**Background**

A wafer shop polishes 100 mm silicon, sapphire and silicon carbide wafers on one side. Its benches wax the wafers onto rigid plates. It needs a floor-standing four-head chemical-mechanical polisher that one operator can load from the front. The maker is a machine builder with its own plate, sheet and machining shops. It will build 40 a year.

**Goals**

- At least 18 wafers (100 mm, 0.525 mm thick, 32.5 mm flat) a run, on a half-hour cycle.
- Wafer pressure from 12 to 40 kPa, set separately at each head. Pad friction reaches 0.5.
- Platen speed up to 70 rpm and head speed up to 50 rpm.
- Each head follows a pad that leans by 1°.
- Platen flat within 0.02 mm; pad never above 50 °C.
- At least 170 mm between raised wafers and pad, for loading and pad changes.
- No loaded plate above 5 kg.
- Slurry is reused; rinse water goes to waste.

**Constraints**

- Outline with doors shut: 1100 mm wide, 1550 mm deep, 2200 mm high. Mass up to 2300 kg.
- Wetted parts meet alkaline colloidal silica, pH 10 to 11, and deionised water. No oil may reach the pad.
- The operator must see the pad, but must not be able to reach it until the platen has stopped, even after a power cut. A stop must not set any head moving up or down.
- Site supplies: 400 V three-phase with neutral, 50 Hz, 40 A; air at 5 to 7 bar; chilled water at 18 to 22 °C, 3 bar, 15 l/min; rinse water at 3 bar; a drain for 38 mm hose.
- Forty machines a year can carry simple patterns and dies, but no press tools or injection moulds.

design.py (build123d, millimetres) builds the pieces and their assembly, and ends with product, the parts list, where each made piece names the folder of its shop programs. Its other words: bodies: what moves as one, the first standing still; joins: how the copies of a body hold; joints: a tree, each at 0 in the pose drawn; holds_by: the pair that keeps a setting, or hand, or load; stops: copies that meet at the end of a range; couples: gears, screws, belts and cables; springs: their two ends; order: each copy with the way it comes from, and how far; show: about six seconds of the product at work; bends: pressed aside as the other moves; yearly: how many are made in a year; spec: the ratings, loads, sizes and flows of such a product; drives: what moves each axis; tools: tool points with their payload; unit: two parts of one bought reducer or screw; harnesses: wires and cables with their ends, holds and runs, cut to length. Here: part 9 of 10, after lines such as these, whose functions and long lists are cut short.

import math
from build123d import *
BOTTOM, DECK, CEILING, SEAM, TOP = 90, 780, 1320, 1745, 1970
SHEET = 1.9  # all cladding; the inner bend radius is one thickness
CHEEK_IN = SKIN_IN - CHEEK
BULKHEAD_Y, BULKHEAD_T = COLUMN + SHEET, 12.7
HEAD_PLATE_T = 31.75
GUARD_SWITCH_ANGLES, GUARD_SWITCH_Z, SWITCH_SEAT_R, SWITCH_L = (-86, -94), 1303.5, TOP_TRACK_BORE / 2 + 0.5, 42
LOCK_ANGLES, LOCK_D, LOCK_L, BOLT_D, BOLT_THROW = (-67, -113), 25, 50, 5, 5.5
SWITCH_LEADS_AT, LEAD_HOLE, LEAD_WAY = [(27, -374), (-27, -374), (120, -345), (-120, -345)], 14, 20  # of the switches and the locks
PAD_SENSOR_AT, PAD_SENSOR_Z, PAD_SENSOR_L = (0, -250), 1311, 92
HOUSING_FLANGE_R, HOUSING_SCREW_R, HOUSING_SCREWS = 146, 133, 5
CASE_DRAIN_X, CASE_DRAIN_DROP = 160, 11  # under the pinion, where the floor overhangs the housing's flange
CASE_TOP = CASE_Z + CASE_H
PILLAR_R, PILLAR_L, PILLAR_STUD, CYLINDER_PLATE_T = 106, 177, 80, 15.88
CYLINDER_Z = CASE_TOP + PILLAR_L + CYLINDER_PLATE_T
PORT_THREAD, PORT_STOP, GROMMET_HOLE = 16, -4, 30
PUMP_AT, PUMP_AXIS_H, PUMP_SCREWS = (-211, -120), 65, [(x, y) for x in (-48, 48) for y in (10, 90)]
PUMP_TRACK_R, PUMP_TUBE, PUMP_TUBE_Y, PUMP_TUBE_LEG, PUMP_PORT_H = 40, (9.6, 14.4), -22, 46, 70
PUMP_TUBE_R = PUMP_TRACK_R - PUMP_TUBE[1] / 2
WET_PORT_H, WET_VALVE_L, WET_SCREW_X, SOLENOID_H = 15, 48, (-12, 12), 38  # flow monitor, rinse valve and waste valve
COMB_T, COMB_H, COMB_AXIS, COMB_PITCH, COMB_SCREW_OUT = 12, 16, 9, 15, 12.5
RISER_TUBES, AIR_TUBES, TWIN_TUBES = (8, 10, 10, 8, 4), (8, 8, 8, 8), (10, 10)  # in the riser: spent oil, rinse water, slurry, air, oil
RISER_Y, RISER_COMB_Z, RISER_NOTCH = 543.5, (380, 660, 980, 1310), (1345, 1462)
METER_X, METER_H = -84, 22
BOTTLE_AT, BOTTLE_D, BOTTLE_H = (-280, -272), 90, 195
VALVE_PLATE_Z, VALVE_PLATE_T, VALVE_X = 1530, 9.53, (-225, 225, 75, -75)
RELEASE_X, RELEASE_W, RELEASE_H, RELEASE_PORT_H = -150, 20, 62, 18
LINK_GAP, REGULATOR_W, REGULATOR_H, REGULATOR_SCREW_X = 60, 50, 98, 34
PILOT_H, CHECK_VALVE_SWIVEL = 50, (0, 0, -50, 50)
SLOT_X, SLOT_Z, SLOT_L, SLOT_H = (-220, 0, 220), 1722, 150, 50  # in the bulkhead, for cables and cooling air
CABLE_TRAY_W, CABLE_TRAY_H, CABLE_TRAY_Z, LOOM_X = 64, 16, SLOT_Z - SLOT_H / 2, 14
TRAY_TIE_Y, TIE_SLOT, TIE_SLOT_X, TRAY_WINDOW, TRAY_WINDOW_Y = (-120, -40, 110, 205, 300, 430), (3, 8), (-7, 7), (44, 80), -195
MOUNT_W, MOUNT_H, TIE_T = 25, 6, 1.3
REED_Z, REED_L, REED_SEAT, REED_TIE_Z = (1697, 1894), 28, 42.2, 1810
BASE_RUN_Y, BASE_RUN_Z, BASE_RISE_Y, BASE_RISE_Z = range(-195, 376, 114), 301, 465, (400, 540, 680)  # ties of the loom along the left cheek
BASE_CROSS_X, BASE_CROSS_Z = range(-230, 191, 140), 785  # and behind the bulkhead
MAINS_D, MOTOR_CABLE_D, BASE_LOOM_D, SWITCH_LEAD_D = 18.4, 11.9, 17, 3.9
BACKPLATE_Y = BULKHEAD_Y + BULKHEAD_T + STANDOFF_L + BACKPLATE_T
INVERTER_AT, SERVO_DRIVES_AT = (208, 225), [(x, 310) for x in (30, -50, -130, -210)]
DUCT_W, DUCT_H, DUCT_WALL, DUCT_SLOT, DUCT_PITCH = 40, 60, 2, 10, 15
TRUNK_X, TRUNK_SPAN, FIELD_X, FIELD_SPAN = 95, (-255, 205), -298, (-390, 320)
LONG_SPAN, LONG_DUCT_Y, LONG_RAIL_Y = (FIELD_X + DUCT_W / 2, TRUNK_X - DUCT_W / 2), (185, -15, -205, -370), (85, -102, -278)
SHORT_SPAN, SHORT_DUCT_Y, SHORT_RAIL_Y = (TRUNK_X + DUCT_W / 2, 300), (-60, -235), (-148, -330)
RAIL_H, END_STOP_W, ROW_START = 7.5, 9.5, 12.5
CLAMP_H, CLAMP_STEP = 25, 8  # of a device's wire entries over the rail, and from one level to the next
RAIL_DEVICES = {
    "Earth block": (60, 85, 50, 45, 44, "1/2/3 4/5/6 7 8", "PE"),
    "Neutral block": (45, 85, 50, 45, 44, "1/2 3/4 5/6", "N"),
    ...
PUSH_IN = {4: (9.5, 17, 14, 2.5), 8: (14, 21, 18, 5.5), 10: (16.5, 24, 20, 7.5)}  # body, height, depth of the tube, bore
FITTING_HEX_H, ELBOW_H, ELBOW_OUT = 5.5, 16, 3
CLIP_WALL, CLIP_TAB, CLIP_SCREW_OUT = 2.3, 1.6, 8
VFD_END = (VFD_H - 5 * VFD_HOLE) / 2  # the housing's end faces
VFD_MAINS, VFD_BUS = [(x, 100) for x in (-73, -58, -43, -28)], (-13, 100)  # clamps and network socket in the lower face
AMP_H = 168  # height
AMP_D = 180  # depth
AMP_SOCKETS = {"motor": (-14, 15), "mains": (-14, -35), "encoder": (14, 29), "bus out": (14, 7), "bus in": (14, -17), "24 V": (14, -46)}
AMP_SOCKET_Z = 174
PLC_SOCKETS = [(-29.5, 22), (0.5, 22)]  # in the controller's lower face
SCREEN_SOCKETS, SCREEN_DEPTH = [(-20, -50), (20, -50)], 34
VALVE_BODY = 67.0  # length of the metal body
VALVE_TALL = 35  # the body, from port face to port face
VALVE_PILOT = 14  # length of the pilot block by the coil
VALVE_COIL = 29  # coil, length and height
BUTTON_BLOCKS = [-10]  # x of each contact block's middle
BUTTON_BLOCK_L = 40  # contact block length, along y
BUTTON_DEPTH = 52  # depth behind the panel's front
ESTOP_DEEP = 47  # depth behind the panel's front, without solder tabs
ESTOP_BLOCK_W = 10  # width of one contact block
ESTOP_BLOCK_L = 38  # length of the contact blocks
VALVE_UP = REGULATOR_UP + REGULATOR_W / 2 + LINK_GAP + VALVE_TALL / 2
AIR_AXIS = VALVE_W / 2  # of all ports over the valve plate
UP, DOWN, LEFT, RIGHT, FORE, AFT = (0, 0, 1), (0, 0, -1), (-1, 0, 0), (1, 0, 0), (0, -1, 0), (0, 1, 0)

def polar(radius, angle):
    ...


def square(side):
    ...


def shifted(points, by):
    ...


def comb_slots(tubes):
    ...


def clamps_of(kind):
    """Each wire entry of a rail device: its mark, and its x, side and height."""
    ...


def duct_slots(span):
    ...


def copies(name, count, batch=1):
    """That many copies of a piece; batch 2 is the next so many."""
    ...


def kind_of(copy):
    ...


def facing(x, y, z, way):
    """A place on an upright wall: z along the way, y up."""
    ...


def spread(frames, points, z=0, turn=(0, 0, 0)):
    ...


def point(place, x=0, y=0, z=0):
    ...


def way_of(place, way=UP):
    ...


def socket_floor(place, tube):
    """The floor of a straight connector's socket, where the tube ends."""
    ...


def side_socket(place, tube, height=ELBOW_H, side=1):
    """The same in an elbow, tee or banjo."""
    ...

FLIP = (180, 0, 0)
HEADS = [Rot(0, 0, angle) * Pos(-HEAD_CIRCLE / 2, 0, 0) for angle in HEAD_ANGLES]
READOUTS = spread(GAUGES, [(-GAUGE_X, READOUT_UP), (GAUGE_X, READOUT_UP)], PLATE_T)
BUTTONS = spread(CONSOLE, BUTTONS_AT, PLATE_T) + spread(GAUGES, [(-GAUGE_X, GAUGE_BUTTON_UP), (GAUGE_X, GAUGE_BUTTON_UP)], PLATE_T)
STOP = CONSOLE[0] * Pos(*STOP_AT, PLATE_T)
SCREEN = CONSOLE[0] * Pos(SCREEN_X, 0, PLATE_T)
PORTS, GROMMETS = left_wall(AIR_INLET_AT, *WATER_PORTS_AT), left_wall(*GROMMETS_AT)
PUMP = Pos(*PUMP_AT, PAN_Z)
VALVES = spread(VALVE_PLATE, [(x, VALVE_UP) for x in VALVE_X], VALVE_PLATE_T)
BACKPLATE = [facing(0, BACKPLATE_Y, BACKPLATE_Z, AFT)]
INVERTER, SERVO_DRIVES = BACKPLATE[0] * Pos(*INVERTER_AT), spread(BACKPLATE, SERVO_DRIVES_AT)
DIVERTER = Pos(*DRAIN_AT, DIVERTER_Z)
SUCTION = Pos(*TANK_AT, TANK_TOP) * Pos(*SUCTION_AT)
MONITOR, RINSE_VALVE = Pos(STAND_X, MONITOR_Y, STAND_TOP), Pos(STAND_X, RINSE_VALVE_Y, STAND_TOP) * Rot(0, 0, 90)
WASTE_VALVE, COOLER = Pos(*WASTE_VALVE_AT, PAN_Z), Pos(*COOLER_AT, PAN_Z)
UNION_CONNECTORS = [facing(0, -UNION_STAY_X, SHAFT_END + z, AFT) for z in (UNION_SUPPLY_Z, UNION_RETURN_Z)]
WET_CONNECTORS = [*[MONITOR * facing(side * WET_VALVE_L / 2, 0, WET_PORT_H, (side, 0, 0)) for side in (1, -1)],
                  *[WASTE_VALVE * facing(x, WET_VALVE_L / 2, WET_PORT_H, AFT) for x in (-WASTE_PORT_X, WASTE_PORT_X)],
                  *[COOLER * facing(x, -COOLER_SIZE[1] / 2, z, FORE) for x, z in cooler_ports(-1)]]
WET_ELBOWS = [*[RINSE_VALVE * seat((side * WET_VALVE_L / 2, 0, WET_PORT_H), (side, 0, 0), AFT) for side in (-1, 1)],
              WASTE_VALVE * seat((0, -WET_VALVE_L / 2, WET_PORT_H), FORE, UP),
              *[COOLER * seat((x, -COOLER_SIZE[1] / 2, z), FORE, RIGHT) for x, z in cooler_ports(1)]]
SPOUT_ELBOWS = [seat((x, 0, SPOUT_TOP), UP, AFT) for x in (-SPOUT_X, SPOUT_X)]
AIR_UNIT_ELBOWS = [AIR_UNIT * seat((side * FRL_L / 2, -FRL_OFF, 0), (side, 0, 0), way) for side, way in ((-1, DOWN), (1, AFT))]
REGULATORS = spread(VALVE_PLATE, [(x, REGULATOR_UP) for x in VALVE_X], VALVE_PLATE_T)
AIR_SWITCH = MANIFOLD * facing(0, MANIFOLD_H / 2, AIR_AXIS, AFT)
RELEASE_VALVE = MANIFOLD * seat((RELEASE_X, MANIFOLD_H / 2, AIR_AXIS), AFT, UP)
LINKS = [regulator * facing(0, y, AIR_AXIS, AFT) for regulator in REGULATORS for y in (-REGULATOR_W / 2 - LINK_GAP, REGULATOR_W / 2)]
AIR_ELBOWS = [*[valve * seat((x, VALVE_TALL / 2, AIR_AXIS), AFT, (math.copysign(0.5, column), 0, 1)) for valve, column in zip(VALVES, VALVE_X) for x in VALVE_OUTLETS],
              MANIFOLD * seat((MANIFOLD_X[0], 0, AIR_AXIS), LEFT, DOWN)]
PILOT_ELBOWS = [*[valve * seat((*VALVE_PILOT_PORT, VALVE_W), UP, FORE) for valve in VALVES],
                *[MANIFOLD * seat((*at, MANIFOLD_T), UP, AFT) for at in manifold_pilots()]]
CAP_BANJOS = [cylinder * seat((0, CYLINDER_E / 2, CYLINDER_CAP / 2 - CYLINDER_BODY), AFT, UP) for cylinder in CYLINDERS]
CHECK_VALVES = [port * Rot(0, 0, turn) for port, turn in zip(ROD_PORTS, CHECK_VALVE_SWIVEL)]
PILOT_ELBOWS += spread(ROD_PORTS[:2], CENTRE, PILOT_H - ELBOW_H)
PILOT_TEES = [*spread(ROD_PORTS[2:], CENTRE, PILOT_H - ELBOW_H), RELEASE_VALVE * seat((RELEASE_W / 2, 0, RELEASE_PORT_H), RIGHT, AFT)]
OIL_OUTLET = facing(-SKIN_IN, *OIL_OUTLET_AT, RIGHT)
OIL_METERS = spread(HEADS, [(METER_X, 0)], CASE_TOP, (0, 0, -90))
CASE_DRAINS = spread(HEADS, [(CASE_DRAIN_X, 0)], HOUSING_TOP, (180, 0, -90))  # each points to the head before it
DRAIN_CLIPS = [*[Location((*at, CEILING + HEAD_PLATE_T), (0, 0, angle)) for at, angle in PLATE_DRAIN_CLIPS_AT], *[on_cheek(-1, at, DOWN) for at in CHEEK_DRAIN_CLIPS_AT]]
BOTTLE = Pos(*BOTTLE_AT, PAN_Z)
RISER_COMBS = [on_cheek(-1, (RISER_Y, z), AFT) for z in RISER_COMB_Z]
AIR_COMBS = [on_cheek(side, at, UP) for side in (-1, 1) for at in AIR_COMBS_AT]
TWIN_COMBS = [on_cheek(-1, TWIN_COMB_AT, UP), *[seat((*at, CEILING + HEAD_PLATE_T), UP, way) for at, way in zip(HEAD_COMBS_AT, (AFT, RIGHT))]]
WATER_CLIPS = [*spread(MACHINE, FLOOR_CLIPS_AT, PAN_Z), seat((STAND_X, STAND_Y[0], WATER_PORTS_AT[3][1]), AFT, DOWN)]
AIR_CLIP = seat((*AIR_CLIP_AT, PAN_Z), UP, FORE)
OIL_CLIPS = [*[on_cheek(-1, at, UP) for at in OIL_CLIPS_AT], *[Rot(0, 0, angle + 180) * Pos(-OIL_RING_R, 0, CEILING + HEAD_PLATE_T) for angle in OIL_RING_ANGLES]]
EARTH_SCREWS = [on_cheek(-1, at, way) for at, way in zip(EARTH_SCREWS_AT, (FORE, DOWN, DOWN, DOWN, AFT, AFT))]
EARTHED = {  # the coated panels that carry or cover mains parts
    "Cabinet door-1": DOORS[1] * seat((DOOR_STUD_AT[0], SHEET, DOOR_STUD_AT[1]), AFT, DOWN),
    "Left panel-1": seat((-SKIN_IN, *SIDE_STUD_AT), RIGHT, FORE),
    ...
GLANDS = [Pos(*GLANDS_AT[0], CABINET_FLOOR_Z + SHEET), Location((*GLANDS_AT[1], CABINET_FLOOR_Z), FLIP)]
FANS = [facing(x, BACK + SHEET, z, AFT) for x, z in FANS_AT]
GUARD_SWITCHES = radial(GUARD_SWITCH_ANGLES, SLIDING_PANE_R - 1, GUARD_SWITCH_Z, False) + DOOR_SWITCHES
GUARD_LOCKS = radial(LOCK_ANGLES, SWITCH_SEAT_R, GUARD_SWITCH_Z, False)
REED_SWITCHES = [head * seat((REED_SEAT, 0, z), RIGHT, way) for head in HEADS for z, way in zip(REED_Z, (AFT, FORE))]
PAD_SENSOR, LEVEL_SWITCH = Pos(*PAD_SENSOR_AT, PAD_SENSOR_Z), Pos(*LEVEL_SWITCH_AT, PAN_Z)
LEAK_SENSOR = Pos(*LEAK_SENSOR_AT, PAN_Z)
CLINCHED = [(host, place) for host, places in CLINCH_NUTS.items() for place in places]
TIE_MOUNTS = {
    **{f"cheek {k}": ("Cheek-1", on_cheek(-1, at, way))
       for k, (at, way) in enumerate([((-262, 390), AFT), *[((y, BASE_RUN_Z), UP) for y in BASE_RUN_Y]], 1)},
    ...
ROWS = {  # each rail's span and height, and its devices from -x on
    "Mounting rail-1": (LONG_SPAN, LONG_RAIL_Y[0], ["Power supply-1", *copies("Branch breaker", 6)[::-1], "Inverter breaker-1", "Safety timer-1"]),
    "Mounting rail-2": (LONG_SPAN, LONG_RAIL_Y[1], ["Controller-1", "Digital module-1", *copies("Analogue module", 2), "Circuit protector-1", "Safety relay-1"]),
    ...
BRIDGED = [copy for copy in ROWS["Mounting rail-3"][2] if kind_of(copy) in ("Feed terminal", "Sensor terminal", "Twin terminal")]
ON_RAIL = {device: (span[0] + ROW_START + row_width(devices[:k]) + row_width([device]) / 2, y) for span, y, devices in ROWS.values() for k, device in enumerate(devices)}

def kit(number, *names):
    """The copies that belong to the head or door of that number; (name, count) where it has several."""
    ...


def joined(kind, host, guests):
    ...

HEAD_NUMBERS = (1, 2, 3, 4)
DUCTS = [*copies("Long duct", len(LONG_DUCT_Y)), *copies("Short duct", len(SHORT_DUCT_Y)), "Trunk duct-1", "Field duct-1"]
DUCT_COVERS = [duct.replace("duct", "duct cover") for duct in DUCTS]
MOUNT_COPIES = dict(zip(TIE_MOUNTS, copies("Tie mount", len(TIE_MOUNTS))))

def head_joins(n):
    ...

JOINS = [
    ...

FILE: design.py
    *joined("weld", "Pod shell-1", ["Left pod cheek-1", "Right pod cheek-1"]), *joined("weld", "Belt guard-1", "Belt guard side-1"),
    *joined("weld", "Basin bowl-1", ["Basin floor-1", "Basin band-1", "Drain spigot-1"]),  # TIG, tight all round
    *joined("weld", "Basin floor-1", "Basin weir-1"), *joined("weld", "Basin band-1", "Lower track-1"),
    *joined("weld", "Cooling tray-1", "Platen skirt-1"), *joined("weld", "Spout flange-1", copies("Spout", 2)),
    *joined("press", "Rotating seat-1", kit(1, "Centre tube", ("Shaft dowel", 2), ("Tray dowel", 2))), *joined("press", "Outer clamp ring-1", "Platen lip seal-1"),
    *joined("press", "Platen shaft-1", "Shaft key-1"), *joined("press", "Lower track-1", copies("Stop pin", 3)), *joined("glue", "Lower track-1", copies("Pane buffer", 4)),
    *[[f"Pivot pin-{k}", f"Pivot block-{k}", "press"] for k in (1, 2, 3, 4)],
    *[[f"Clinch nut-{k}", host, "press"] for k, (host, _) in enumerate(CLINCHED, 1)],  # the sheet flows into the shank's knurl and undercut
    *joined("glue", "Platen-1", "Polishing pad-1"), *joined("glue", "Fixed pane-1", ["Lower track-1", "Top track-1"]),  # the pane is bedded in silicone
    *joined("glue", "Right pane-1", kit(1, "Pane pull", "Pane magnet")), *joined("glue", "Left pane-1", kit(2, "Pane pull", "Pane magnet")),
    *joined("glue", "Touch panel-1", "Touch screen-1"), *[[*kit(n, "Readout display", "Pressure readout"), "glue"] for n in HEAD_NUMBERS],
    *joined("glue", "Apron-1", "Door seal-1"), *joined("glue", "Cabinet door-1", "Cabinet gasket-1"),
    *joined("weld", "Rear panel-1", copies("Door collar", 2)), *joined("weld", "Door collar-1", "Door collar-2"),
    *joined("clamp", "Drain hose-1", copies("Hose clip", 2)), ["Branch clip-1", "Return hose-1", "clamp"], ["Branch clip-2", "Waste hose-1", "clamp"],
    *joined("press", "Drain spigot-1", "Drain hose-1"),  # the hoses are pushed on and held by their clips
    *joined("press", "Drain diverter-1", ["Drain hose-1", "Return hose-1", "Waste hose-1"]), *joined("weld", "Floor pan-1", "Waste spigot-1"),
    *joined("snap", "Left panel-1", ["Mains grommet-1", "Grommet-1"]), *joined("snap", "Fan panel-1", copies("Filter fan", len(FANS))),
    *joined("snap", "Control plate-1", "Touch panel-1"),
    *[join for n in (1, 2) for join in joined("snap", f"Gauge plate-{n}", copies("Pressure readout", 2, n))],
    *joined("snap", "Door-1", "Latch body-1"), *joined("snap", "Cabinet door-1", "Cabinet lock body-1"),
    *[join for k, (rail, (_, _, devices)) in enumerate(ROWS.items(), 1) for join in joined("snap", rail, devices + copies("End stop", 2, k))],
    *[join for bridge in copies("Terminal bridge", 2) for join in joined("press", bridge, BRIDGED)],  # plugged into spring contacts
    *[[cover, duct, "snap"] for cover, duct in zip(DUCT_COVERS, DUCTS)],
    *[[MOUNT_COPIES[name], host, "glue"] for name, (host, _) in TIE_MOUNTS.items()],
    *joined("snap", "Cable tray-1", "Tray grommet-1"), *joined("clamp", "Cable tray-1", copies("Edge strip", 2)), *joined("glue", "Bulkhead-1", copies("Slot liner", 2)),
    *joined("snap", "Cabinet floor-1", ["Floor grommet-1", "Fan lead grommet-1"]), *joined("snap", "Ceiling-1", copies("Ceiling grommet", len(SWITCH_LEADS_AT))),
    *joined("glue", "Door-1", "Door magnet-1"), *joined("glue", "Cabinet door-1", "Door magnet-2"),

    *[[f"Earth stud-{n}", panel, "weld"] for n, panel in enumerate(EARTHED, 1)],
    *joined("rests", "Floor pan-1", ["Slurry tank-1", "Oil catch bottle-1"]), *joined("rests", "Slurry tank-1", ["Tank lid-1", "Filter bag-1"]),
    *joined("press", "Dip tube-1", ["Water port-5", "Strainer-1"]), *joined("press", "Oil meter-3", "Blanking plug-1"),  # here and in the next two lines, push-in collets grip
    *[[*kit(k, "Spout elbow", "Spout"), "press"] for k in (1, 2)],
    *[join for k in range(1, len(LINKS) + 1) for join in joined("press", f"Link tube-{k}", copies("Air connector", 2, k))],
    *[join for n in HEAD_NUMBERS for join in head_joins(n)],
]


# ======== Tubes ========

def end(name, copy, place, by="fitting", **more):
    """Where a line ends; it leaves along the place's z."""
    return name, "ends", {"on": copy, "by": by, "at": point(place), "out": way_of(place), **more}


def gripped(copy, place, name=None):
    """A clip or comb; the line runs along the place's y."""
    return name or copy, "holds", {"by": copy, "at": point(place), "along": way_of(place, AFT)}


def harness(name, runs, after=None, **lines):
    """A run is a list of ends and holds, with free lengths and points between them, or such a list as "via" beside its words."""
    stations = {"ends": {}, "holds": {}}

    def named(via):
        for item in via:
            if isinstance(item, tuple) and isinstance(item[0], str):
                stations[item[1]][item[0]] = item[2]
                yield item[0]
            else:
                yield item

    runs = [{**run, "via": list(named(run["via"]))} if isinstance(run, dict) else list(named(run)) for run in runs]
    return {"name": name, **({"after": after} if after else {}), **stations, "runs": runs, **lines}


def tubing(name, kind, size, after, *runs):
    """One tube from end to end of each run."""
    return harness(name, runs, after, cables=[{"kind": f"{kind} hose {size}x{PUSH_IN[size][3]}", "d": size, "from": run[0][0], "to": run[-1][0]} for run in runs])


def straight(name, number, places, tube):
    return end(f"{name}-{number}", f"{name}-{number}", socket_floor(places[number - 1], tube))


def angled(name, number, places, tube, height=ELBOW_H, side=1, **more):
    return end(f"{name}-{number}" + " back" * (side < 0), f"{name}-{number}", side_socket(places[number - 1], tube, height, side), **more)


def wall_port(copy, number):
    return end(copy, copy, PORTS[number] * Location((0, 0, PORT_STOP), FLIP))


def combed(name, number, slot):
    places, tubes = {"Riser comb": (RISER_COMBS, RISER_TUBES), "Air comb": (AIR_COMBS, AIR_TUBES), "Twin comb": (TWIN_COMBS, TWIN_TUBES)}[name]
    return gripped(f"{name}-{number}", places[number - 1] * Pos(comb_slots(tubes)[slot], 0, COMB_AXIS), f"{name}-{number} slot {slot + 1}")


def clipped(copy, place, diameter):
    return gripped(copy, place * Pos(0, 0, diameter / 2 + CLIP_WALL))


def water_clip(number):
    return clipped(f"Water clip-{number}", WATER_CLIPS[number - 1], 10)


def up_the_riser(slot, first=1):
    way = [combed("Riser comb", first, slot)]
    for k in range(first, len(RISER_COMB_Z)):
        way += [RISER_COMB_Z[k] - RISER_COMB_Z[k - 1], combed("Riser comb", k + 1, slot)]
    return way


def to_the_spout(slot, lengths):
    stations = [*[combed("Twin comb", k, slot) for k in (1, 2, 3)], angled("Spout elbow", slot + 1, SPOUT_ELBOWS, 10, ELBOW_H / 2)]
    return [*up_the_riser(slot + 1), *[item for pair in zip(lengths, stations) for item in pair]]


def cylinder_runs(n, rod_lengths, cap_lengths):
    """Along the cheek to the head's valve: the rod side to B, the cap side to A."""
    front, rear = (1, 2) if VALVE_X[n - 1] < 0 else (3, 4)
    combs, slot = ((front, rear), 0) if n < 3 else ((rear,), 2)
    for k, (start, lengths) in enumerate(((angled("Pilot check valve", n, CHECK_VALVES, 8), rod_lengths), (angled("Cap banjo", n, CAP_BANJOS, 8), cap_lengths))):
        stations = [*[combed("Air comb", comb, slot + k) for comb in combs], angled("Air elbow", 2 * n - k, AIR_ELBOWS, 8)]
        yield [start, *[item for pair in zip(lengths, stations) for item in pair]]


def on_pillar(n, corner, across, z):
    """A tie round one of a head's pillars and a tube outside it."""
    pillar = f"Pillar-{4 * (n - 1) + corner}"
    return pillar, "holds", {"tie": pillar, "at": point(HEADS[n - 1], *polar(PILLAR_R + 13 + across / 2, 90 * corner - 45), z), "along": list(UP)}


def readout_run(n):
    """The cap side's pressure shows on the readout next to the head."""
    readout, (x, y, _) = f"Pressure readout-{n % 4 + 1}", point(HEADS[n - 1])
    return [angled("Cap banjo", n, CAP_BANJOS, 4, PILOT_H), 535, [math.copysign(215, x), math.copysign(60, y), CYLINDER_Z + 50],
            end(readout, readout, READOUTS[n % 4] * Location((0, 0, -42), FLIP))]


def release_runs(tee, side, corner, lengths):
    """From the release valve to a rear head's check valve, and over to the head in front of it."""
    n, last = tee + 2, angled("Pilot elbow", 11 - tee, PILOT_ELBOWS, 4)
    inward, onward = (angled("Pilot tee", tee, PILOT_TEES, 4, side=way) for way in (-1, 1))
    return [[angled("Pilot tee", 3, PILOT_TEES, 4, side=side), lengths[0], [RELEASE_X + side * 70, 385, CASE_TOP + 25], [side * 270, 300, CASE_TOP + 40],
             on_pillar(n, corner, 4, CASE_TOP + 80), lengths[1], [side * 252, 110, CASE_TOP + 155], inward],
            [onward, lengths[2], *arched(onward, last, CYLINDER_Z + 90), last]]


def oil_meter(n, side):
    return angled("Oil meter", n, OIL_METERS, 4, METER_H, side)


def oil_clip(number):
    return clipped(f"Oil clip-{number}", OIL_CLIPS[number - 1], 4)


def oil_run(n, following):
    """From one head's meter, outside the pillars and down to a clip, to the next head's."""
    past = [point(HEADS[head - 1], *polar(PILLAR_R + 20, angle), CASE_TOP + 25) for head, angle in ((n, 225), (following, 135))]
    return [oil_meter(n, 1), 315, past[0], oil_clip(following + 2), 315, past[1], oil_meter(following, -1)]


def spent_oil_runs():
    """From gear case to gear case under their floors, along the head plate, down the riser and forward along the left cheek to the bottle."""
    def tee(n, side):
        return angled("Oil drain tee", n, CASE_DRAINS, 8, CASE_DRAIN_DROP, side)

    clips = [clipped(f"Oil drain clip-{k}", place, 8) for k, place in enumerate(DRAIN_CLIPS, 1)]
    round_the_flange = [point(HEADS[3], *polar(HOUSING_FLANGE_R + 8, angle), CEILING + HEAD_PLATE_T + 5) for angle in (270, 225)]
    bottle = end("Oil catch bottle-1", "Oil catch bottle-1", socket_floor(BOTTLE * Pos(0, 0, BOTTLE_H), 8), after="Oil catch bottle-1")
    return [[angled("Oil drain elbow", 1, CASE_DRAINS[3:], 8, CASE_DRAIN_DROP), 150, tee(3, -1)], *[[tee(n, 1), 150, tee(n - 1, -1)] for n in (3, 2)],
            [tee(1, 1), 160, clips[0], 455, *round_the_flange, clips[1], 155, *up_the_riser(0, 2)[::-1], 315, [32 - CHEEK_IN, BASE_RISE_Y, 470],
             clips[2], 271, clips[3], 261, clips[4], 185, bottle]]


def arched(first, second, height):
    """Points that lead a tube over from one upright socket to another."""
    return [[*station[2]["at"][:2], height] for station in (first, second)]


SUCTION_END, WASTE_INLET = end("Water port-5", "Water port-5", SUCTION), angled("Wet elbow", 3, WET_ELBOWS, 10)
PUMP_INLET, PUMP_OUTLET = (end(name, "Slurry pump case-1", PUMP * Pos(x, PUMP_TUBE_Y, PUMP_AXIS_H + PUMP_PORT_H - PUSH_IN[10][2]))
                           for name, x in (("Pump inlet", PUMP_TUBE_R), ("Pump outlet", -PUMP_TUBE_R)))
TUBING = [
    tubing("Coolant", "blue PU", 10, "@tank",
           [wall_port("Water port-4", 4), 175, water_clip(4), 425, straight("Union connector", 1, UNION_CONNECTORS, 10)],
           [straight("Union connector", 2, UNION_CONNECTORS, 10), 305, angled("Wet elbow", 4, WET_ELBOWS, 10)],
           [angled("Wet elbow", 5, WET_ELBOWS, 10), 270, straight("Wet connector", 1, WET_CONNECTORS, 10)],
           [straight("Wet connector", 2, WET_CONNECTORS, 10), 145, wall_port("Water port-3", 3)]),
    tubing("Rinse water", "clear PU", 10, "@tank",
           [wall_port("Water port-1", 1), 165, angled("Wet elbow", 1, WET_ELBOWS, 10)],
           [angled("Wet elbow", 2, WET_ELBOWS, 10), 225, *to_the_spout(0, (150, 190, 235, 270))]),
    tubing("Slurry", "white PE", 10, "@tank",
           [SUCTION_END, 245, *arched(SUCTION_END, PUMP_INLET, 365), PUMP_INLET],
           [PUMP_OUTLET, 420, straight("Wet connector", 6, WET_CONNECTORS, 10)],
           [straight("Wet connector", 5, WET_CONNECTORS, 10), 425, [-262, 60, 215], [-280, -15, 270], WASTE_INLET],
           [straight("Wet connector", 3, WET_CONNECTORS, 10), 185, water_clip(1), 240, water_clip(3), 315, *to_the_spout(1, (175, 190, 255, 270))],
           [straight("Wet connector", 4, WET_CONNECTORS, 10), 185, water_clip(2), 305, wall_port("Water port-2", 2)]),
    tubing("Air supply", "blue PU", 8, "Valve plate screw-1",
           [wall_port("Air inlet-1", 0), 150, clipped("Air clip-1", AIR_CLIP, 8), 215, angled("Air unit elbow", 1, AIR_UNIT_ELBOWS, 8)],
           [angled("Air unit elbow", 2, AIR_UNIT_ELBOWS, 8), 220, *up_the_riser(3), 165, angled("Air elbow", 9, AIR_ELBOWS, 8, after="Air elbow-9")]),
    tubing("Cylinder air", "blue PU", 8, "@tank",
           *cylinder_runs(1, (235, 290, 235), (320, 290, 225)), *cylinder_runs(2, (235, 290, 220), (320, 290, 240)),
           *cylinder_runs(3, (215, 345), (300, 370)), *cylinder_runs(4, (215, 365), (300, 350))),
    tubing("Valve pilots", "black PU", 4, "Valve screw-1",
           *[[angled("Pilot elbow", n + 4, PILOT_ELBOWS, 4), 198, angled("Pilot elbow", n, PILOT_ELBOWS, 4)] for n in HEAD_NUMBERS]),
    tubing("Readout air", "black PU", 4, "@tank", *[readout_run(n) for n in HEAD_NUMBERS]),
    tubing("Release air", "black PU", 4, "@tank", *release_runs(1, 1, 2, (610, 210, 375)), *release_runs(2, -1, 3, (330, 215, 375))),
    tubing("Oil", "yellow PA", 4, "@tank",
           [straight("Oil connector", 1, [OIL_OUTLET], 4), 125, oil_clip(1), 200, *up_the_riser(4, 3), 220, oil_clip(2), 275,
            point(HEADS[3], *polar(PILLAR_R + 5, 155), CASE_TOP + 25), oil_meter(4, -1)],
           oil_run(4, 1), oil_run(1, 2), oil_run(2, 3)),
    tubing("Spent oil", "clear PU", 8, "Valve plate screw-1", *spent_oil_runs()),  # each head is plugged in just before it is let down onto its seat
]


# ======== Wiring ========

SENSORS, CONTROL, OUTPUTS, LOGIC = "+24V sensors", "+24V control", "+24V outputs", "+24V drives"
ENABLED = f"{OUTPUTS} enabled"
PHASES = {"L1": "brown", "L2": "black", "L3": "grey"}
PHASE_AMPS = {"L1": 29, "L2": 26, "L3": 25, "N": 4, "PE": 0}
MOTOR_AMPS, SERVO_AMPS, FAN_AMPS = 21.5, 3.7, 0.8
COLOURS = {**PHASES, "N": "light blue", "PE": "green-yellow"}
NETWORK = {"kind": "green Cat6", "d": 5.8}
PANEL_LANE = RAIL_H + CLAMP_H
WIRED_IN = "Earth screw-1"  # the field cables are laid at this step

# Kind, diameter, and for each core: the terminal's level, the pin at the far end, the colour
FIELD_CABLES = {
    "reed": ("3x0.14 PUR cable", 3.5, [("+", "1", "brown"), ("-", "3", "blue"), ("S", "4", "black")]),
    "switch": ("3x0.25 PUR cable", 4.3, [("+", "1", "brown"), ("-", "3", "blue"), ("S", "4", "black")]),
    "analogue": ("3x0.25 screened PUR cable", 4.8, [("+", "1", "brown"), ("-", "3", "blue"), ("S", "2", "white")]),
    "button": ("2x0.5 cable", 5, [("+", "1", "brown"), ("S", "2", "black")]),
    "load": ("2x0.75 PUR cable", 5.6, [("S", "1", "brown"), ("-", "2", "blue")]),
    "valve": ("3x0.5 PUR cable", 5.4, [("-", "3", "blue"), ("S", "1", "brown"), ("T", "2", "black")]),
    "pump": ("3x0.75 screened PUR cable", 5.8, [("-", "2", "blue"), ("S", "1", "brown"), ("T", "3", "white")]),
    "lock": ("4x0.14 PUR cable", SWITCH_LEAD_D, [("+", "1", "brown"), ("-", "3", "blue"), ("S", "2", "white"), ("T", "4", "black")]),
}

# One sensor terminal each, in this order: the net, the clamp that it comes from or goes to, its cable, its amps
SIGNALS = {
    "Slurry back": ("Digital module-1.Q4", "load", 0.42),
    "Pan dry": ("Digital module-1.I4", "switch", 0.02),
    "Rinse valve": ("Digital module-1.Q5", "load", 0.35),
    "Waste valve": ("Digital module-1.Q6", "load", 0.35),
    "Coolant flows": ("Digital module-1.I0", "switch", 0.04),
    "Tank filled": ("Digital module-1.I1", "switch", 0.02),
    "Air on": ("Digital module-1.I2", "switch", 0.03),
    "Release heads": ("Digital module-1.Q7", "load", 0.09),
    **{f"Set pressure {n}": (f"Analogue module-{(n + 1) // 2}.Q{(n + 1) % 2}", "analogue", 0.13) for n in HEAD_NUMBERS},
    **{f"Head {n} {where}": (f"Controller-1.I{2 * n - 2 + k}", "reed", 0.01) for n in HEAD_NUMBERS for k, where in enumerate(("down", "up"))},
    **{f"Button {n}": (f"Controller-1.I{n + 7}", "button", 0.01) for n in HEAD_NUMBERS},
    **{f"Pressure {n}": (f"Analogue module-1.I{n - 1}", "analogue", 0.04) for n in HEAD_NUMBERS},
    "Pad temperature": ("Analogue module-2.I0", "analogue", 0.03),
    "Start": ("Controller-1.I12", "button", 0.01),
    "Stop": ("Controller-1.I13", "button", 0.01),
    "Reset": ("Contactor-1.21", "button", 0.02),
    CONTROL: ("Controller-1.L+", "load", 0.4),  # to the touch panel
}
# One twin terminal each: the first net as above, then the second net, its clamp and its amps
TWIN_SIGNALS = {
    ENABLED: ("Safety relay-1.34", "pump", 3.3, "Slurry flow", "Analogue module-2.Q2", 0.01),
    **{f"Lower {n}": (f"Digital module-1.Q{n - 1}", "valve", 0.13, f"Raise {n}", f"Digital module-1.Q{n + 7}", 0.13) for n in HEAD_NUMBERS},
    **{f"Unlock {n}": (f"Safety timer-1.{n}8", "lock", 0.21, f"Locked {n}", f"Digital module-1.I{n + 4}", 0.01) for n in (1, 2)},
}
SENSOR_TERMINALS = dict(zip([*SIGNALS, *TWIN_SIGNALS], BRIDGED[1:]))
STOP_CHAIN = ["Emergency stop contacts-1", *copies("Guard switch", 4)]  # in series, on two channels
CLAMPS = {**{f"{device}.{mark}": (x + across, y + side * RAIL_DEVICES[kind_of(device)][1] / 2, RAIL_H + z, side)
             for device, (x, y) in ON_RAIL.items() for mark, (across, side, z) in clamps_of(kind_of(device)).items()},
          **{f"Inverter housing-1.{mark}": (INVERTER_AT[0] + x, INVERTER_AT[1] - VFD_END, z, -1) for mark, (x, z) in zip((*PHASES, "PE"), VFD_MAINS)}}


def on_plate(x, y, z):
    return point(BACKPLATE[0], x, y, z)


def breakout(name, at, along):
    return name, "holds", {"at": list(at), "along": list(along)}


def tied(name, copy, at, along):
    return name, "holds", {"tie": copy, "at": list(at), "along": list(along)}


def on_mount(name, across):
    """A tie round a bundle of that diameter."""
    place = TIE_MOUNTS[name][1]
    return tied(f"Tie {name}", MOUNT_COPIES[name], point(place, z=MOUNT_H + across / 2), way_of(place, AFT))


def mount_row(row, across):
    return [on_mount(name, across) for name in TIE_MOUNTS if name.split()[0] == row]


def in_tray(side, number, across):
    return tied(f"Tray tie {number}", "Cable tray-1", (side * LOOM_X, TRAY_TIE_Y[number - 1], CABLE_TRAY_Z + SHEET + TIE_T + across / 2), AFT)


def in_gland(copy, place):
    return gripped(copy, place * Location((0, 0, 23), (90, 0, 0)))


def dressed(start, *onward, **words):
    """A run that is bent by hand along its points."""
    return {"via": [start, 0, *onward], "dressed": True, **words}


def taut(holds):
    """A straight run through these holds."""
    return [holds[0], *[item for a, b in zip(holds, holds[1:]) for item in (round(math.dist(a[2]["at"], b[2]["at"])), b)]]


def unit_end(copy, place, by="lead", **more):
    return end(copy, copy, place, by, **more)


def ring_end(copy, place):
    """A ring terminal under a head or nut; the wire leaves along the place's x."""
    return copy, "ends", {"on": copy, "by": "ring M6", "at": point(place), "out": way_of(place, RIGHT), "row": way_of(place)}


def nearest_slot(x):
    return min(duct_slots(SHORT_SPAN if x > TRUNK_X else LONG_SPAN), key=lambda slot: abs(slot - x))


def stub(station, x, y, z, side, bends):
    """The way from an end into the duct above it (side 1) or below: the slot, the duct's height on the plate, the run. bends: where it sets over, as shares of the gap."""
    row = min((row for row in (SHORT_DUCT_Y if x > TRUNK_X else LONG_DUCT_Y) if side * (row - y) > 0), key=lambda row: abs(row - y))
    slot, free = nearest_slot(x), row - side * DUCT_W / 2 - y
    return slot, row, [station, *[on_plate(x, y + share * free, z) if share < 0.5 else on_plate(slot, y + share * free, z if z < DUCT_H else PANEL_LANE) for share in bends]]


def clamp_stub(clamps, bends, **words):
    """The wires of these clamps leave their device together."""
    x, y, z, side = (sum(values) / len(clamps) for values in zip(*(CLAMPS[clamp] for clamp in clamps)))
    place = BACKPLATE[0] * facing(x, y, z, (0, side, 0))
    pins = {clamp.split(".")[1]: on_plate(*CLAMPS[clamp][:3]) for clamp in clamps}
    return stub(end(clamps[0].replace(".", " "), clamps[0].split(".")[0], place, "ferrule", pins=pins, **words), x, y + 5 * side, z, side, bends)


def panel_stub(clamps):
    """The distribution block's last wires slant along their duct, for a wider bend."""
    if "Distribution block-1.31" in clamps:
        slot, row, way = clamp_stub(clamps, (0.3, 1.3))
        return slot - DUCT_PITCH, row, way
    return clamp_stub(clamps, (0.3, 0.8, 1) if clamps[0].startswith("Inverter housing") else (0.3, 0.8))


def network_port(name, copy, x, y, z):
    return end(name, copy, BACKPLATE[0] * facing(x, y, z, FORE), "RJ45", row=list(RIGHT))


def controller_socket(number):
    (x, y), (across, z) = ON_RAIL["Controller-1"], PLC_SOCKETS[number - 1]
    return x + across, y - RAIL_DEVICES["Controller"][1] / 2, RAIL_H + z


def network_stub(name, copy, x, y, z, bends=()):
    return stub(network_port(name, copy, x, y, z), x, y - 22, z, -1, bends)


def inverter_stub():
    """The network cable slants into the duct from under its cover, for a wider bend."""
    slot, row, way = network_stub("Inverter port", "Inverter housing-1", INVERTER_AT[0] + VFD_BUS[0], INVERTER_AT[1] - VFD_END, VFD_BUS[1], (0.3,))
    return slot, row, [*way, on_plate(slot, row + 1.5 * DUCT_W, DUCT_H + 25), on_plate(slot, row + DUCT_W / 2, DUCT_H - 10)]


def screen_stub():
    """From the controller in a half circle up into the field duct."""
    x, y, z = controller_socket(1)
    return FIELD_X, y - 34, [network_port("Controller port 1", "Controller-1", x, y, z), 86, on_plate((x + FIELD_X) / 2, y - 56, z)]


def drive_plug(n, socket, by):
    return end(f"Drive {n} {socket}", f"Servo drive housing-{n}", SERVO_DRIVES[n - 1] * Pos(*AMP_SOCKETS[socket], AMP_SOCKET_Z), by, row=list(UP), keyed="label")


def drive_stub(n, socket, by, aside, out):
    """Out of a servo drive's front, down, and back under the drive to the duct."""
    x, y = shifted([AMP_SOCKETS[socket]], SERVO_DRIVES_AT[n - 1])[0]
    slot, under = nearest_slot(x + aside), SERVO_DRIVES_AT[n - 1][1] - AMP_H / 2
    turn = [(under, DUCT_H + 25), (LONG_DUCT_Y[0] + DUCT_W / 2, DUCT_H - 14)] if by == "RJ45" else [(under, PANEL_LANE)]
    return slot, LONG_DUCT_Y[0], [drive_plug(n, socket, by), on_plate(x, y, AMP_D + out), *[on_plate(slot, *at) for at in ((under, AMP_D + out), *turn)]]


def duct_node(x, y, lane):
    return breakout(f"Duct at {x:.0f} {y:.0f}", on_plate(x, y, lane), UP if x in (TRUNK_X, FIELD_X) else RIGHT)


def merged(runs):
    """Where only two runs under the same cover meet, they are one run through that point."""
    def span(run):
        return math.dist(run["via"][0][2]["at"], run["via"][-1][2]["at"])

    for node in [run["via"][k] for run in runs for k in (0, -1)]:
        meeting = sorted((run for run in runs if node in run["via"]), key=span)
        if len(meeting) == 2 and meeting[0].get("cover") == meeting[1].get("cover"):
            before, after = ([item for item in run["via"][::1 if run["via"][-1] == node else -1] if item not in (0, node)] for run in meeting)
            duct = {"in": meeting[1]["in"]} if "in" in meeting[1] and span(meeting[1]) > 2 * span(meeting[0]) else {}
            runs = [run for run in runs if run not in meeting] + [dressed(*before, node[2]["at"], *after[::-1], **duct)]
    return runs


def ducted(stubs, upright, lane, *entries):
    """Runs from the stubs along their ducts to the upright one, and along that to the runs by which looms enter it."""
    upright_x = TRUNK_X if upright == "Trunk duct-1" else FIELD_X
    runs = [{"via": [*way, duct_node(slot, row, lane)]} if slot == upright_x else dressed(*way, duct_node(slot, row, lane)) for slot, row, way in stubs]
    rows = {row for _, row, _ in stubs}
    for row in sorted(rows):
        stops = sorted({upright_x, *(slot for slot, at, _ in stubs if at == row)})
        for a, b in zip(stops, stops[1:]):
            crossing = upright_x in (a, b) and b - a < 1.5 * DUCT_W
            runs.append(dressed(duct_node(a, row, lane), duct_node(b, row, lane), **({} if crossing else {"in": DUCTS[(LONG_DUCT_Y + SHORT_DUCT_Y).index(row)]})))
    runs += [run for _, run in entries]
    stops = sorted({*rows, *(height for height, _ in entries)})
    return merged(runs + [dressed(duct_node(upright_x, a, lane), duct_node(upright_x, b, lane), **{"in": upright}) for a, b in zip(stops, stops[1:])])


def chain(net, size, amps, *clamps):
    """One wire from each clamp to the next; 24 V wires are dark blue."""
    return [[net, a, b, f"{size} mm2 {COLOURS.get(net.split()[0], 'dark blue')}", amps] for a, b in zip(clamps, clamps[1:])]


def power_wires():
    for k, phase in enumerate(PHASES):
        line, load, amps = 2 * k + 1, 2 * k + 2, PHASE_AMPS[phase]
        yield from chain(f"{phase} fused", 10, amps, f"Main breaker-1.{load}", f"Contactor-1.{line}")
        yield from chain(f"{phase} between contactors", 10, amps, f"Contactor-1.{load}", f"Contactor-2.{load}")
        yield from chain(f"{phase} drives", 10, amps, f"Contactor-2.{line}", f"Distribution block-1.{line}")
        yield from chain(f"{phase} drives", 10, MOTOR_AMPS, f"Distribution block-1.{k + 1}1", f"Inverter breaker-1.{line}")
        yield from chain(f"{phase} inverter", 10, MOTOR_AMPS, f"Inverter breaker-1.{load}", f"Inverter housing-1.{phase}")
    for n, tap in zip(HEAD_NUMBERS, ("12", "22", "32", "13")):
        yield from chain(f"L{tap[0]} drives", 10, SERVO_AMPS, f"Distribution block-1.{tap}", f"Branch breaker-{n}.1")
        for pin, (net, clamp) in enumerate(((f"L{tap[0]} servo {n}", f"Branch breaker-{n}.2"), ("N", f"Neutral block-1.{n}"), ("PE", f"Earth block-1.{n}")), 1):
            yield from chain(net, 1.5, SERVO_AMPS * (net != "PE"), clamp, f"Drive {n} mains.{pin}")
    for n, phase, amps, clamps in ((5, 2, 1.2, ["Power supply-1.L", "Power supply-1.N", "Power supply-1.PE"]), (6, 3, FAN_AMPS, [f"Fan terminal-1.{mark}" for mark in "abc"])):
        yield from chain(f"L{phase} fused", 10, amps, f"Main breaker-1.{2 * phase}b", f"Branch breaker-{n}.1")
        for net, source, clamp in zip((f"L{phase} branch {n}", "N", "PE"), (f"Branch breaker-{n}.2", f"Neutral block-1.{n}", f"Earth block-1.{n}"), clamps):
            yield from chain(net, 1.5, amps * (net != "PE"), source, clamp)
    yield from chain("PE", 10, 0, "Earth block-1.8", "Inverter housing-1.PE")
    yield from chain("PE", 10, 0, "Earth block-1.7", "Earth screw-1.1")


def control_wires():
    modules = ["Analogue module-2", "Analogue module-1", "Digital module-1", "Controller-1"]
    yield from chain("+24V", 1.5, 9.1, "Power supply-1.+", "Circuit protector-1.+")
    yield from chain(CONTROL, 0.75, 1.2, "Circuit protector-1.1", *[f"{module}.L+" for module in modules])
    yield from chain(CONTROL, 0.75, 0.7, "Circuit protector-1.1", *[f"Safety relay-1.{mark}" for mark in ("13", "23", "41")], "Safety timer-1.17", "Safety timer-1.27", "Digital module-1.2L")
    yield from chain(LOGIC, 0.75, 1.6, "Circuit protector-1.2", *[f"Drive {n} 24 V.1" for n in HEAD_NUMBERS])
    yield from chain(OUTPUTS, 0.75, 5.1, "Circuit protector-1.3", "Safety relay-1.33")
    yield from chain(ENABLED, 0.75, 1.8, "Safety relay-1.34", "Digital module-1.1L")
    yield from chain(SENSORS, 0.75, 1, "Circuit protector-1.4", "Feed terminal-1.+")
    yield from chain("0V", 0.75, 0.8, "Power supply-1.M1", "Controller-1.1M", "Digital module-1.1M", *[f"{module}.M" for module in modules], "Circuit protector-1.M")
    yield from chain("0V", 0.75, 0.6, "Power supply-1.M1", "Safety relay-1.A2", "Contactor-1.A2", "Contactor-2.A2", "Safety timer-1.A2")
    yield from chain("0V", 0.75, 1.6, "Power supply-1.M2", *[f"Drive {n} 24 V.2" for n in reversed(HEAD_NUMBERS)])
    yield from chain("0V", 1.5, 6, "Power supply-1.M3", "Feed terminal-1.-")
    for net, (clamp, cable, amps) in SIGNALS.items():
        yield from chain(net, 0.75 if cable == "load" else 0.5, amps, clamp, f"{SENSOR_TERMINALS[net]}.in")
    for net, (clamp, _, amps, second, second_clamp, second_amps) in TWIN_SIGNALS.items():
        yield from chain(net, 0.75, amps, clamp, f"{SENSOR_TERMINALS[net]}.in")
        yield from chain(second, 0.5, second_amps, second_clamp, f"{SENSOR_TERMINALS[net]}.in2")


def safety_wires():
    """An open contact in the chain drops both contactors and the valves' supply; Reset is heard only when both contactors have dropped."""
    terminals = copies("Switch terminal", len(STOP_CHAIN))
    for channel, (into, out) in ((1, "ab"), (2, "cd")):
        clamps = [f"Safety relay-1.S{channel}1", *[f"{terminal}.{mark}" for terminal in terminals for mark in (into, out)], f"Safety relay-1.S{channel}2"]
        for k in range(len(terminals) + 1):
            yield from chain(f"Chain {channel} link {k}", 0.5, 0.03, *clamps[2 * k:2 * k + 2])
        yield from chain(f"Coil {channel}", 0.75, 0.25, f"Safety relay-1.{channel}4", f"Contactor-{channel}.A1")
    yield from chain("Reset 1", 0.5, 0.02, "Contactor-1.22", "Contactor-2.22")
    yield from chain("Reset 2", 0.5, 0.02, "Contactor-2.21", "Safety relay-1.S34")
    yield from chain("Run", 0.75, 0.1, "Digital module-1.Q15", "Safety relay-1.A1")
    yield from chain("Stopped", 0.5, 0.1, "Digital module-1.I3", "Safety relay-1.42", "Safety timer-1.A1")


def panel_harness():
    """Wired on the bench, before the backplate goes in."""
    wires, together = [*power_wires(), *control_wires(), *safety_wires()], {}
    for clamp, (x, _, _, side) in CLAMPS.items():
        if any(clamp in wire[1:3] for wire in wires):
            together.setdefault((clamp.split(".")[0], side, nearest_slot(x)), []).append(clamp)
    pins = {clamp: f"{clamps[0].replace('.', ' ')}.{clamp.split('.')[1]}" for clamps in together.values() for clamp in clamps}
    row, beyond = SHORT_DUCT_Y[1], SHORT_SPAN[1] + 12
    stubs = [*[panel_stub(clamps) for clamps in together.values()],
             network_stub("Controller port 2", "Controller-1", *controller_socket(2)),
             drive_stub(4, "bus in", "RJ45", 14, 55), drive_stub(1, "bus out", "RJ45", 14, 55), inverter_stub(),
             *[drive_stub(n, *plug) for n in HEAD_NUMBERS for plug in (("mains", "pluggable 5.08 3", -5, 25), ("24 V", "pluggable 3.81 2", -8, 22))],
             (nearest_slot(beyond), row, [ring_end("Earth screw-1", EARTH_SCREWS[0]), on_plate(CHEEK_IN - 4, row, 140),
                                          on_plate(beyond, row, 90), on_plate(beyond, row, PANEL_LANE)])]
    patches = [[drive_plug(n + 1, "bus out", "RJ45"), 150, drive_plug(n, "bus in", "RJ45")] for n in HEAD_NUMBERS[:-1]]
    bus = [("Controller port 2", "Drive 4 bus in"), *[(run[0][0], run[-1][0]) for run in patches], ("Drive 1 bus out", "Inverter port")]
    return harness("Panel", ducted(stubs, "Trunk duct-1", PANEL_LANE) + patches, "Duct screw-1", cables=[{**NETWORK, "from": a, "to": b} for a, b in bus],
                   wires=[[net, pins.get(a, a), pins.get(b, b), *rest] for net, a, b, *rest in wires])


def field_stub(terminal, marks, bend=0.9):
    """A field cable gets its ferrules once it is drawn in and cut to length."""
    return clamp_stub([f"{terminal}.{mark}" for mark in marks], (bend,), fitted_in_place=True)


def signal_line(net, device):
    """A field cable from its terminal to a device's end: the stub and the cable."""
    _, cable, amps, second, *_ = TWIN_SIGNALS.get(net) or (*SIGNALS[net], None)
    kind, across, cores = FIELD_CABLES[cable]
    way = field_stub(SENSOR_TERMINALS[net], [level for level, _, _ in cores])
    return way, {"kind": kind, "d": across, "from": way[2][0][0], "to": device[0],
                 "cores": [[{"+": SENSORS, "-": "0V", "S": net, "T": second}[level], level, pin, colour, amps] for level, pin, colour in cores]}


def chain_line(device):
    k = STOP_CHAIN.index(device[0])
    way = field_stub(f"Switch terminal-{k + 1}", "1234", 0.75)
    return way, {"kind": "4x0.14 yellow PUR cable", "d": SWITCH_LEAD_D, "from": way[2][0][0], "to": device[0],
                 "cores": [[f"Chain {pin // 2 + 1} link {k + pin % 2}", str(pin + 1), str(pin + 1), colour, 0.03] for pin, colour in enumerate(("brown", "white", "blue", "black"))]}


def field_harness(name, lane, entries, trunk, branches, *lines):
    """An entry is the height at which a loom comes into the field duct, and its run to there.
    A branch is a net, or None in the stop chain, and its run from the device to the trunk."""
    lines = [*[signal_line(net, run[0]) if net else chain_line(run[0]) for net, *run in branches], *lines]
    runs = [*[run for _, *run in branches], *trunk, *ducted([way for way, _ in lines], "Field duct-1", lane, *entries)]
    return harness(name, runs, WIRED_IN, cables=[cable for _, cable in lines])


def switch_lead(number):
    return unit_end(f"Guard switch-{number}", GUARD_SWITCHES[number - 1] * Pos(0, 0, SWITCH_L))


def button_end(number):
    place = BUTTONS[number - 1] * Location((BUTTON_BLOCKS[0], 0, -BUTTON_DEPTH), FLIP)
    return unit_end(f"Button contacts-{number}", place, "ferrule", row=way_of(place, AFT), pitch=BUTTON_BLOCK_L - 12)


def base_harness():
    """From the front door's switch along the left cheek, under the drive beams, up, and across behind the bulkhead."""
    cheek = [on_mount(f"cheek {k}", across) for k, across in enumerate((SWITCH_LEAD_D, 9.5, 9.5, 11.2, 11.2, 14.6, 14.6), 1)]
    floor = [on_mount(f"floor {k}", across) for k, across in enumerate((8.6, 8.6, 10.2), 1)]
    riser, cross = ([on_mount(f"{row} {k + 1}", BASE_LOOM_D) for k in range(len(places))] for row, places in (("riser", BASE_RISE_Z), ("bulkhead", BASE_CROSS_X)))
    gland, coil = in_gland("Base gland-1", GLANDS[1]), Pos(0, 10, 2 * WET_PORT_H + SOLENOID_H)
    trunk = [[cheek[0], 140, [8 - CHEEK_IN, -246, 316], *taut(cheek[1:4])], [floor[0], 140, floor[1], 135, floor[2]],
             *[{"via": via, "cover": "ties"} for via in (
                 [floor[2], 245, cheek[5]], [*taut(cheek[3:]), 150, *taut(riser), 185, [-310, BULKHEAD_Y + 23, BASE_CROSS_Z - 40], *taut(cross), 155, gland])]]
    entry = dressed(gland, duct_node(FIELD_X, LONG_DUCT_Y[3], PANEL_LANE))
    return field_harness("Base", PANEL_LANE, [(LONG_DUCT_Y[3], entry)], trunk, [
        (None, switch_lead(3), 105, cheek[0]),
        ("Waste valve", unit_end("Waste valve-1", WASTE_VALVE * coil), 135, cheek[3]),
        (ENABLED, unit_end("Slurry pump case-1", PUMP * facing(-20, 150, PUMP_AXIS_H, AFT)), 150, floor[2]),
        ("Tank filled", unit_end("Level switch-1", LEVEL_SWITCH * facing(0, 6, 12, AFT)), 105, floor[0]),
        ("Pan dry", unit_end("Leak sensor-1", LEAK_SENSOR * facing(0, 12, 9, AFT)), 110, floor[0]),
        ("Slurry back", unit_end("Drain diverter-1", DIVERTER * Location((-130, 20, -6), FLIP)), 255, *taut(mount_row("beam", 5.6)), 145, cheek[1]),
        ("Coolant flows", unit_end("Flow monitor-1", MONITOR * facing(32, 0, 2 * WET_PORT_H + 16, RIGHT), "M12 4"), 345, [-130, 410, 300], riser[0]),
        ("Rinse valve", unit_end("Rinse valve-1", RINSE_VALVE * coil), 185, riser[0])])

def valve_harness():
    """The cabinet door's switch joins it through a slot in the field duct's outer wall."""
    lane, first, second = 46, on_mount("valves 1", 11), on_mount("valves 2", 16)
    slot = breakout("Right slot", (SLOT_X[2], BULKHEAD_Y, SLOT_Z - 10), AFT)
    coil = facing(VALVE_BODY / 2 + VALVE_PILOT + VALVE_COIL + 8, VALVE_TALL / 2 + 14, AIR_AXIS, RIGHT)
    socket = facing(0, REGULATOR_W / 2 + 12, REGULATOR_H - 18, AFT)
    entry = dressed(slot, [SLOT_X[2], BACKPLATE_Y + lane, SLOT_Z - 10], [-FIELD_X, BACKPLATE_Y + lane, SLOT_Z - 10], duct_node(FIELD_X, FIELD_SPAN[1], lane), cover="ties")
    door, door_slot = on_mount("door", SWITCH_LEAD_D), 8 * DUCT_PITCH
    door_entry = dressed(door, on_plate(-door[2]["at"][0], door_slot, lane), on_plate(FIELD_X - 14, door_slot, lane), duct_node(FIELD_X, door_slot, lane))
    return field_harness("Valves", lane, [(FIELD_SPAN[1], entry), (door_slot, door_entry)], [[first, 180, second], [second, 125, slot]], [
        (None, switch_lead(4), 200, door),
        ("Release heads", unit_end("Release valve-1", RELEASE_VALVE * Pos(0, 0, RELEASE_H)), 265, [RELEASE_X, BULKHEAD_Y - 55, VALVE_PLATE_Z + VALVE_UP], first),
        *[(f"Lower {n}", unit_end(f"Valve coil-{n}", VALVES[n - 1] * coil), length, hold)
          for n, length, hold in zip(HEAD_NUMBERS, (90, 185, 95, 110), (first, slot, slot, second))],
        *[(f"Set pressure {n}", unit_end(f"Pressure regulator-{n}", REGULATORS[n - 1] * socket, "M12 4"), length, hold)
          for n, length, hold in zip(HEAD_NUMBERS, (230, 155, 140, 250), (first, slot, second, second))],
        ("Air on", unit_end("Air pressure switch-1", AIR_SWITCH * Pos(0, 0, 54), "M12 4"), 215, second)])


def head_harness():
    """All that the tray carries but the servos' cables: cylinders, gauge plates, pod, guard switches and pad sensor."""
    lane, ties = 20, [in_tray(1, k, across) for k, across in enumerate((20, 21.9, 27.9, 27.9, 29.2, 29.2), 1)]
    rear, front = on_mount("heads", 27.6), on_mount("pod", 18.6)
    pod, nose = breakout("Pod", (0, -325, 1610), UP), breakout("Nose", (0, -335, 1520), UP)
    sides = [breakout(f"Gauges {k}", (x, 0, 1465), RIGHT) for k, x in enumerate((-235, 235), 1)]
    pillars = [tied(copy, copy, point(HEADS[n - 1], *polar(PILLAR_R + 18, angle), 1545), UP) for copy, n, angle in (("Pillar-1", 1, 45), ("Pillar-8", 2, -45))]
    grommets = [gripped(f"Ceiling grommet-{k}", Location((*at, CEILING - SHEET / 2), (90, 0, 0))) for k, at in enumerate(SWITCH_LEADS_AT, 1)]
    supply, network = spread([SCREEN], SCREEN_SOCKETS, -SCREEN_DEPTH, FLIP)
    stop_pins = {str(k): point(STOP, x * ESTOP_BLOCK_W, y * (ESTOP_BLOCK_L - 10), -ESTOP_DEEP) for k, (x, y) in enumerate(square(1), 1)}
    entry = dressed(rear, [-FIELD_X, BACKPLATE_Y + lane, rear[2]["at"][2]], duct_node(FIELD_X, FIELD_SPAN[1], lane), cover="spiral")
    trunk = [{"via": [*taut(ties), 160, [2 * LOOM_X, BULKHEAD_Y + BULKHEAD_T, SLOT_Z - 2], rear], "cover": "spiral"},
             {"via": [ties[0], 150, front, 105, pod], "cover": "spiral"}, dressed(nose, pod),
             *[[grommet, length, nose] for grommet, length in zip(grommets, (220, 220, 250, 250))], [end("Touch panel port", "Touch panel-1", network, "RJ45", row=list(RIGHT)), 190, pod],
             *[{"via": [side, 125, pillar, length, [x, 20, CABLE_TRAY_Z + 30], ties[2]], "cover": "spiral"}
               for side, pillar, length, x in zip(sides, pillars, (420, 380), (-38, 38))]]
    reeds = [(f"Head {n} {where}", *way, ties[1 if n < 3 else 4]) for n, lower, upper in zip(HEAD_NUMBERS, (235, 215, 245, 265), (255, 230, 265, 285))
             for where, way in (("down", [lower]), ("up", [75, on_mount(f"cylinder {n}", 3.5), upper]))]
    return field_harness("Heads", lane, [(FIELD_SPAN[1], entry)], trunk, [
        *[(net, unit_end(f"Reed switch-{k}", place * facing(0, REED_L / 2, 5.5, AFT)), *way) for k, ((net, *way), place) in enumerate(zip(reeds, REED_SWITCHES), 1)],
        *[(f"Button {n}", button_end(n % 4 + 4), 130, sides[n in (2, 3)]) for n in HEAD_NUMBERS],
        *[(f"Pressure {n}", unit_end(f"Pressure readout-{n % 4 + 1}", READOUTS[n % 4] * Location((0, -13, -30), FLIP)), 135, sides[n in (2, 3)]) for n in HEAD_NUMBERS],
        *[(net, button_end(k), length, pod) for k, (net, length) in enumerate((("Reset", 165), ("Start", 200), ("Stop", 205)), 1)],
        (CONTROL, unit_end("Touch panel-1", supply, "pluggable 5.08 2", row=list(RIGHT)), 210, pod),
        (None, unit_end("Emergency stop contacts-1", STOP * Location((0, 0, -ESTOP_DEEP), FLIP), "ferrule", pins=stop_pins), 245, pod),
        *[(None, switch_lead(k), 70, grommet) for k, grommet in enumerate(grommets[:2], 1)],
        *[(f"Unlock {k}", unit_end(f"Guard lock-{k}", GUARD_LOCKS[k - 1] * Pos(0, 0, LOCK_L), "spring", row=list(UP), pitch=2), 58, grommet)
          for k, grommet in enumerate(grommets[2:], 1)],
        ("Pad temperature", unit_end("Pad temperature sensor-1", PAD_SENSOR * Pos(0, 0, PAD_SENSOR_L), "M12 4"), 195, pod)],
        (screen_stub(), {**NETWORK, "from": "Controller port 1", "to": "Touch panel port"}))
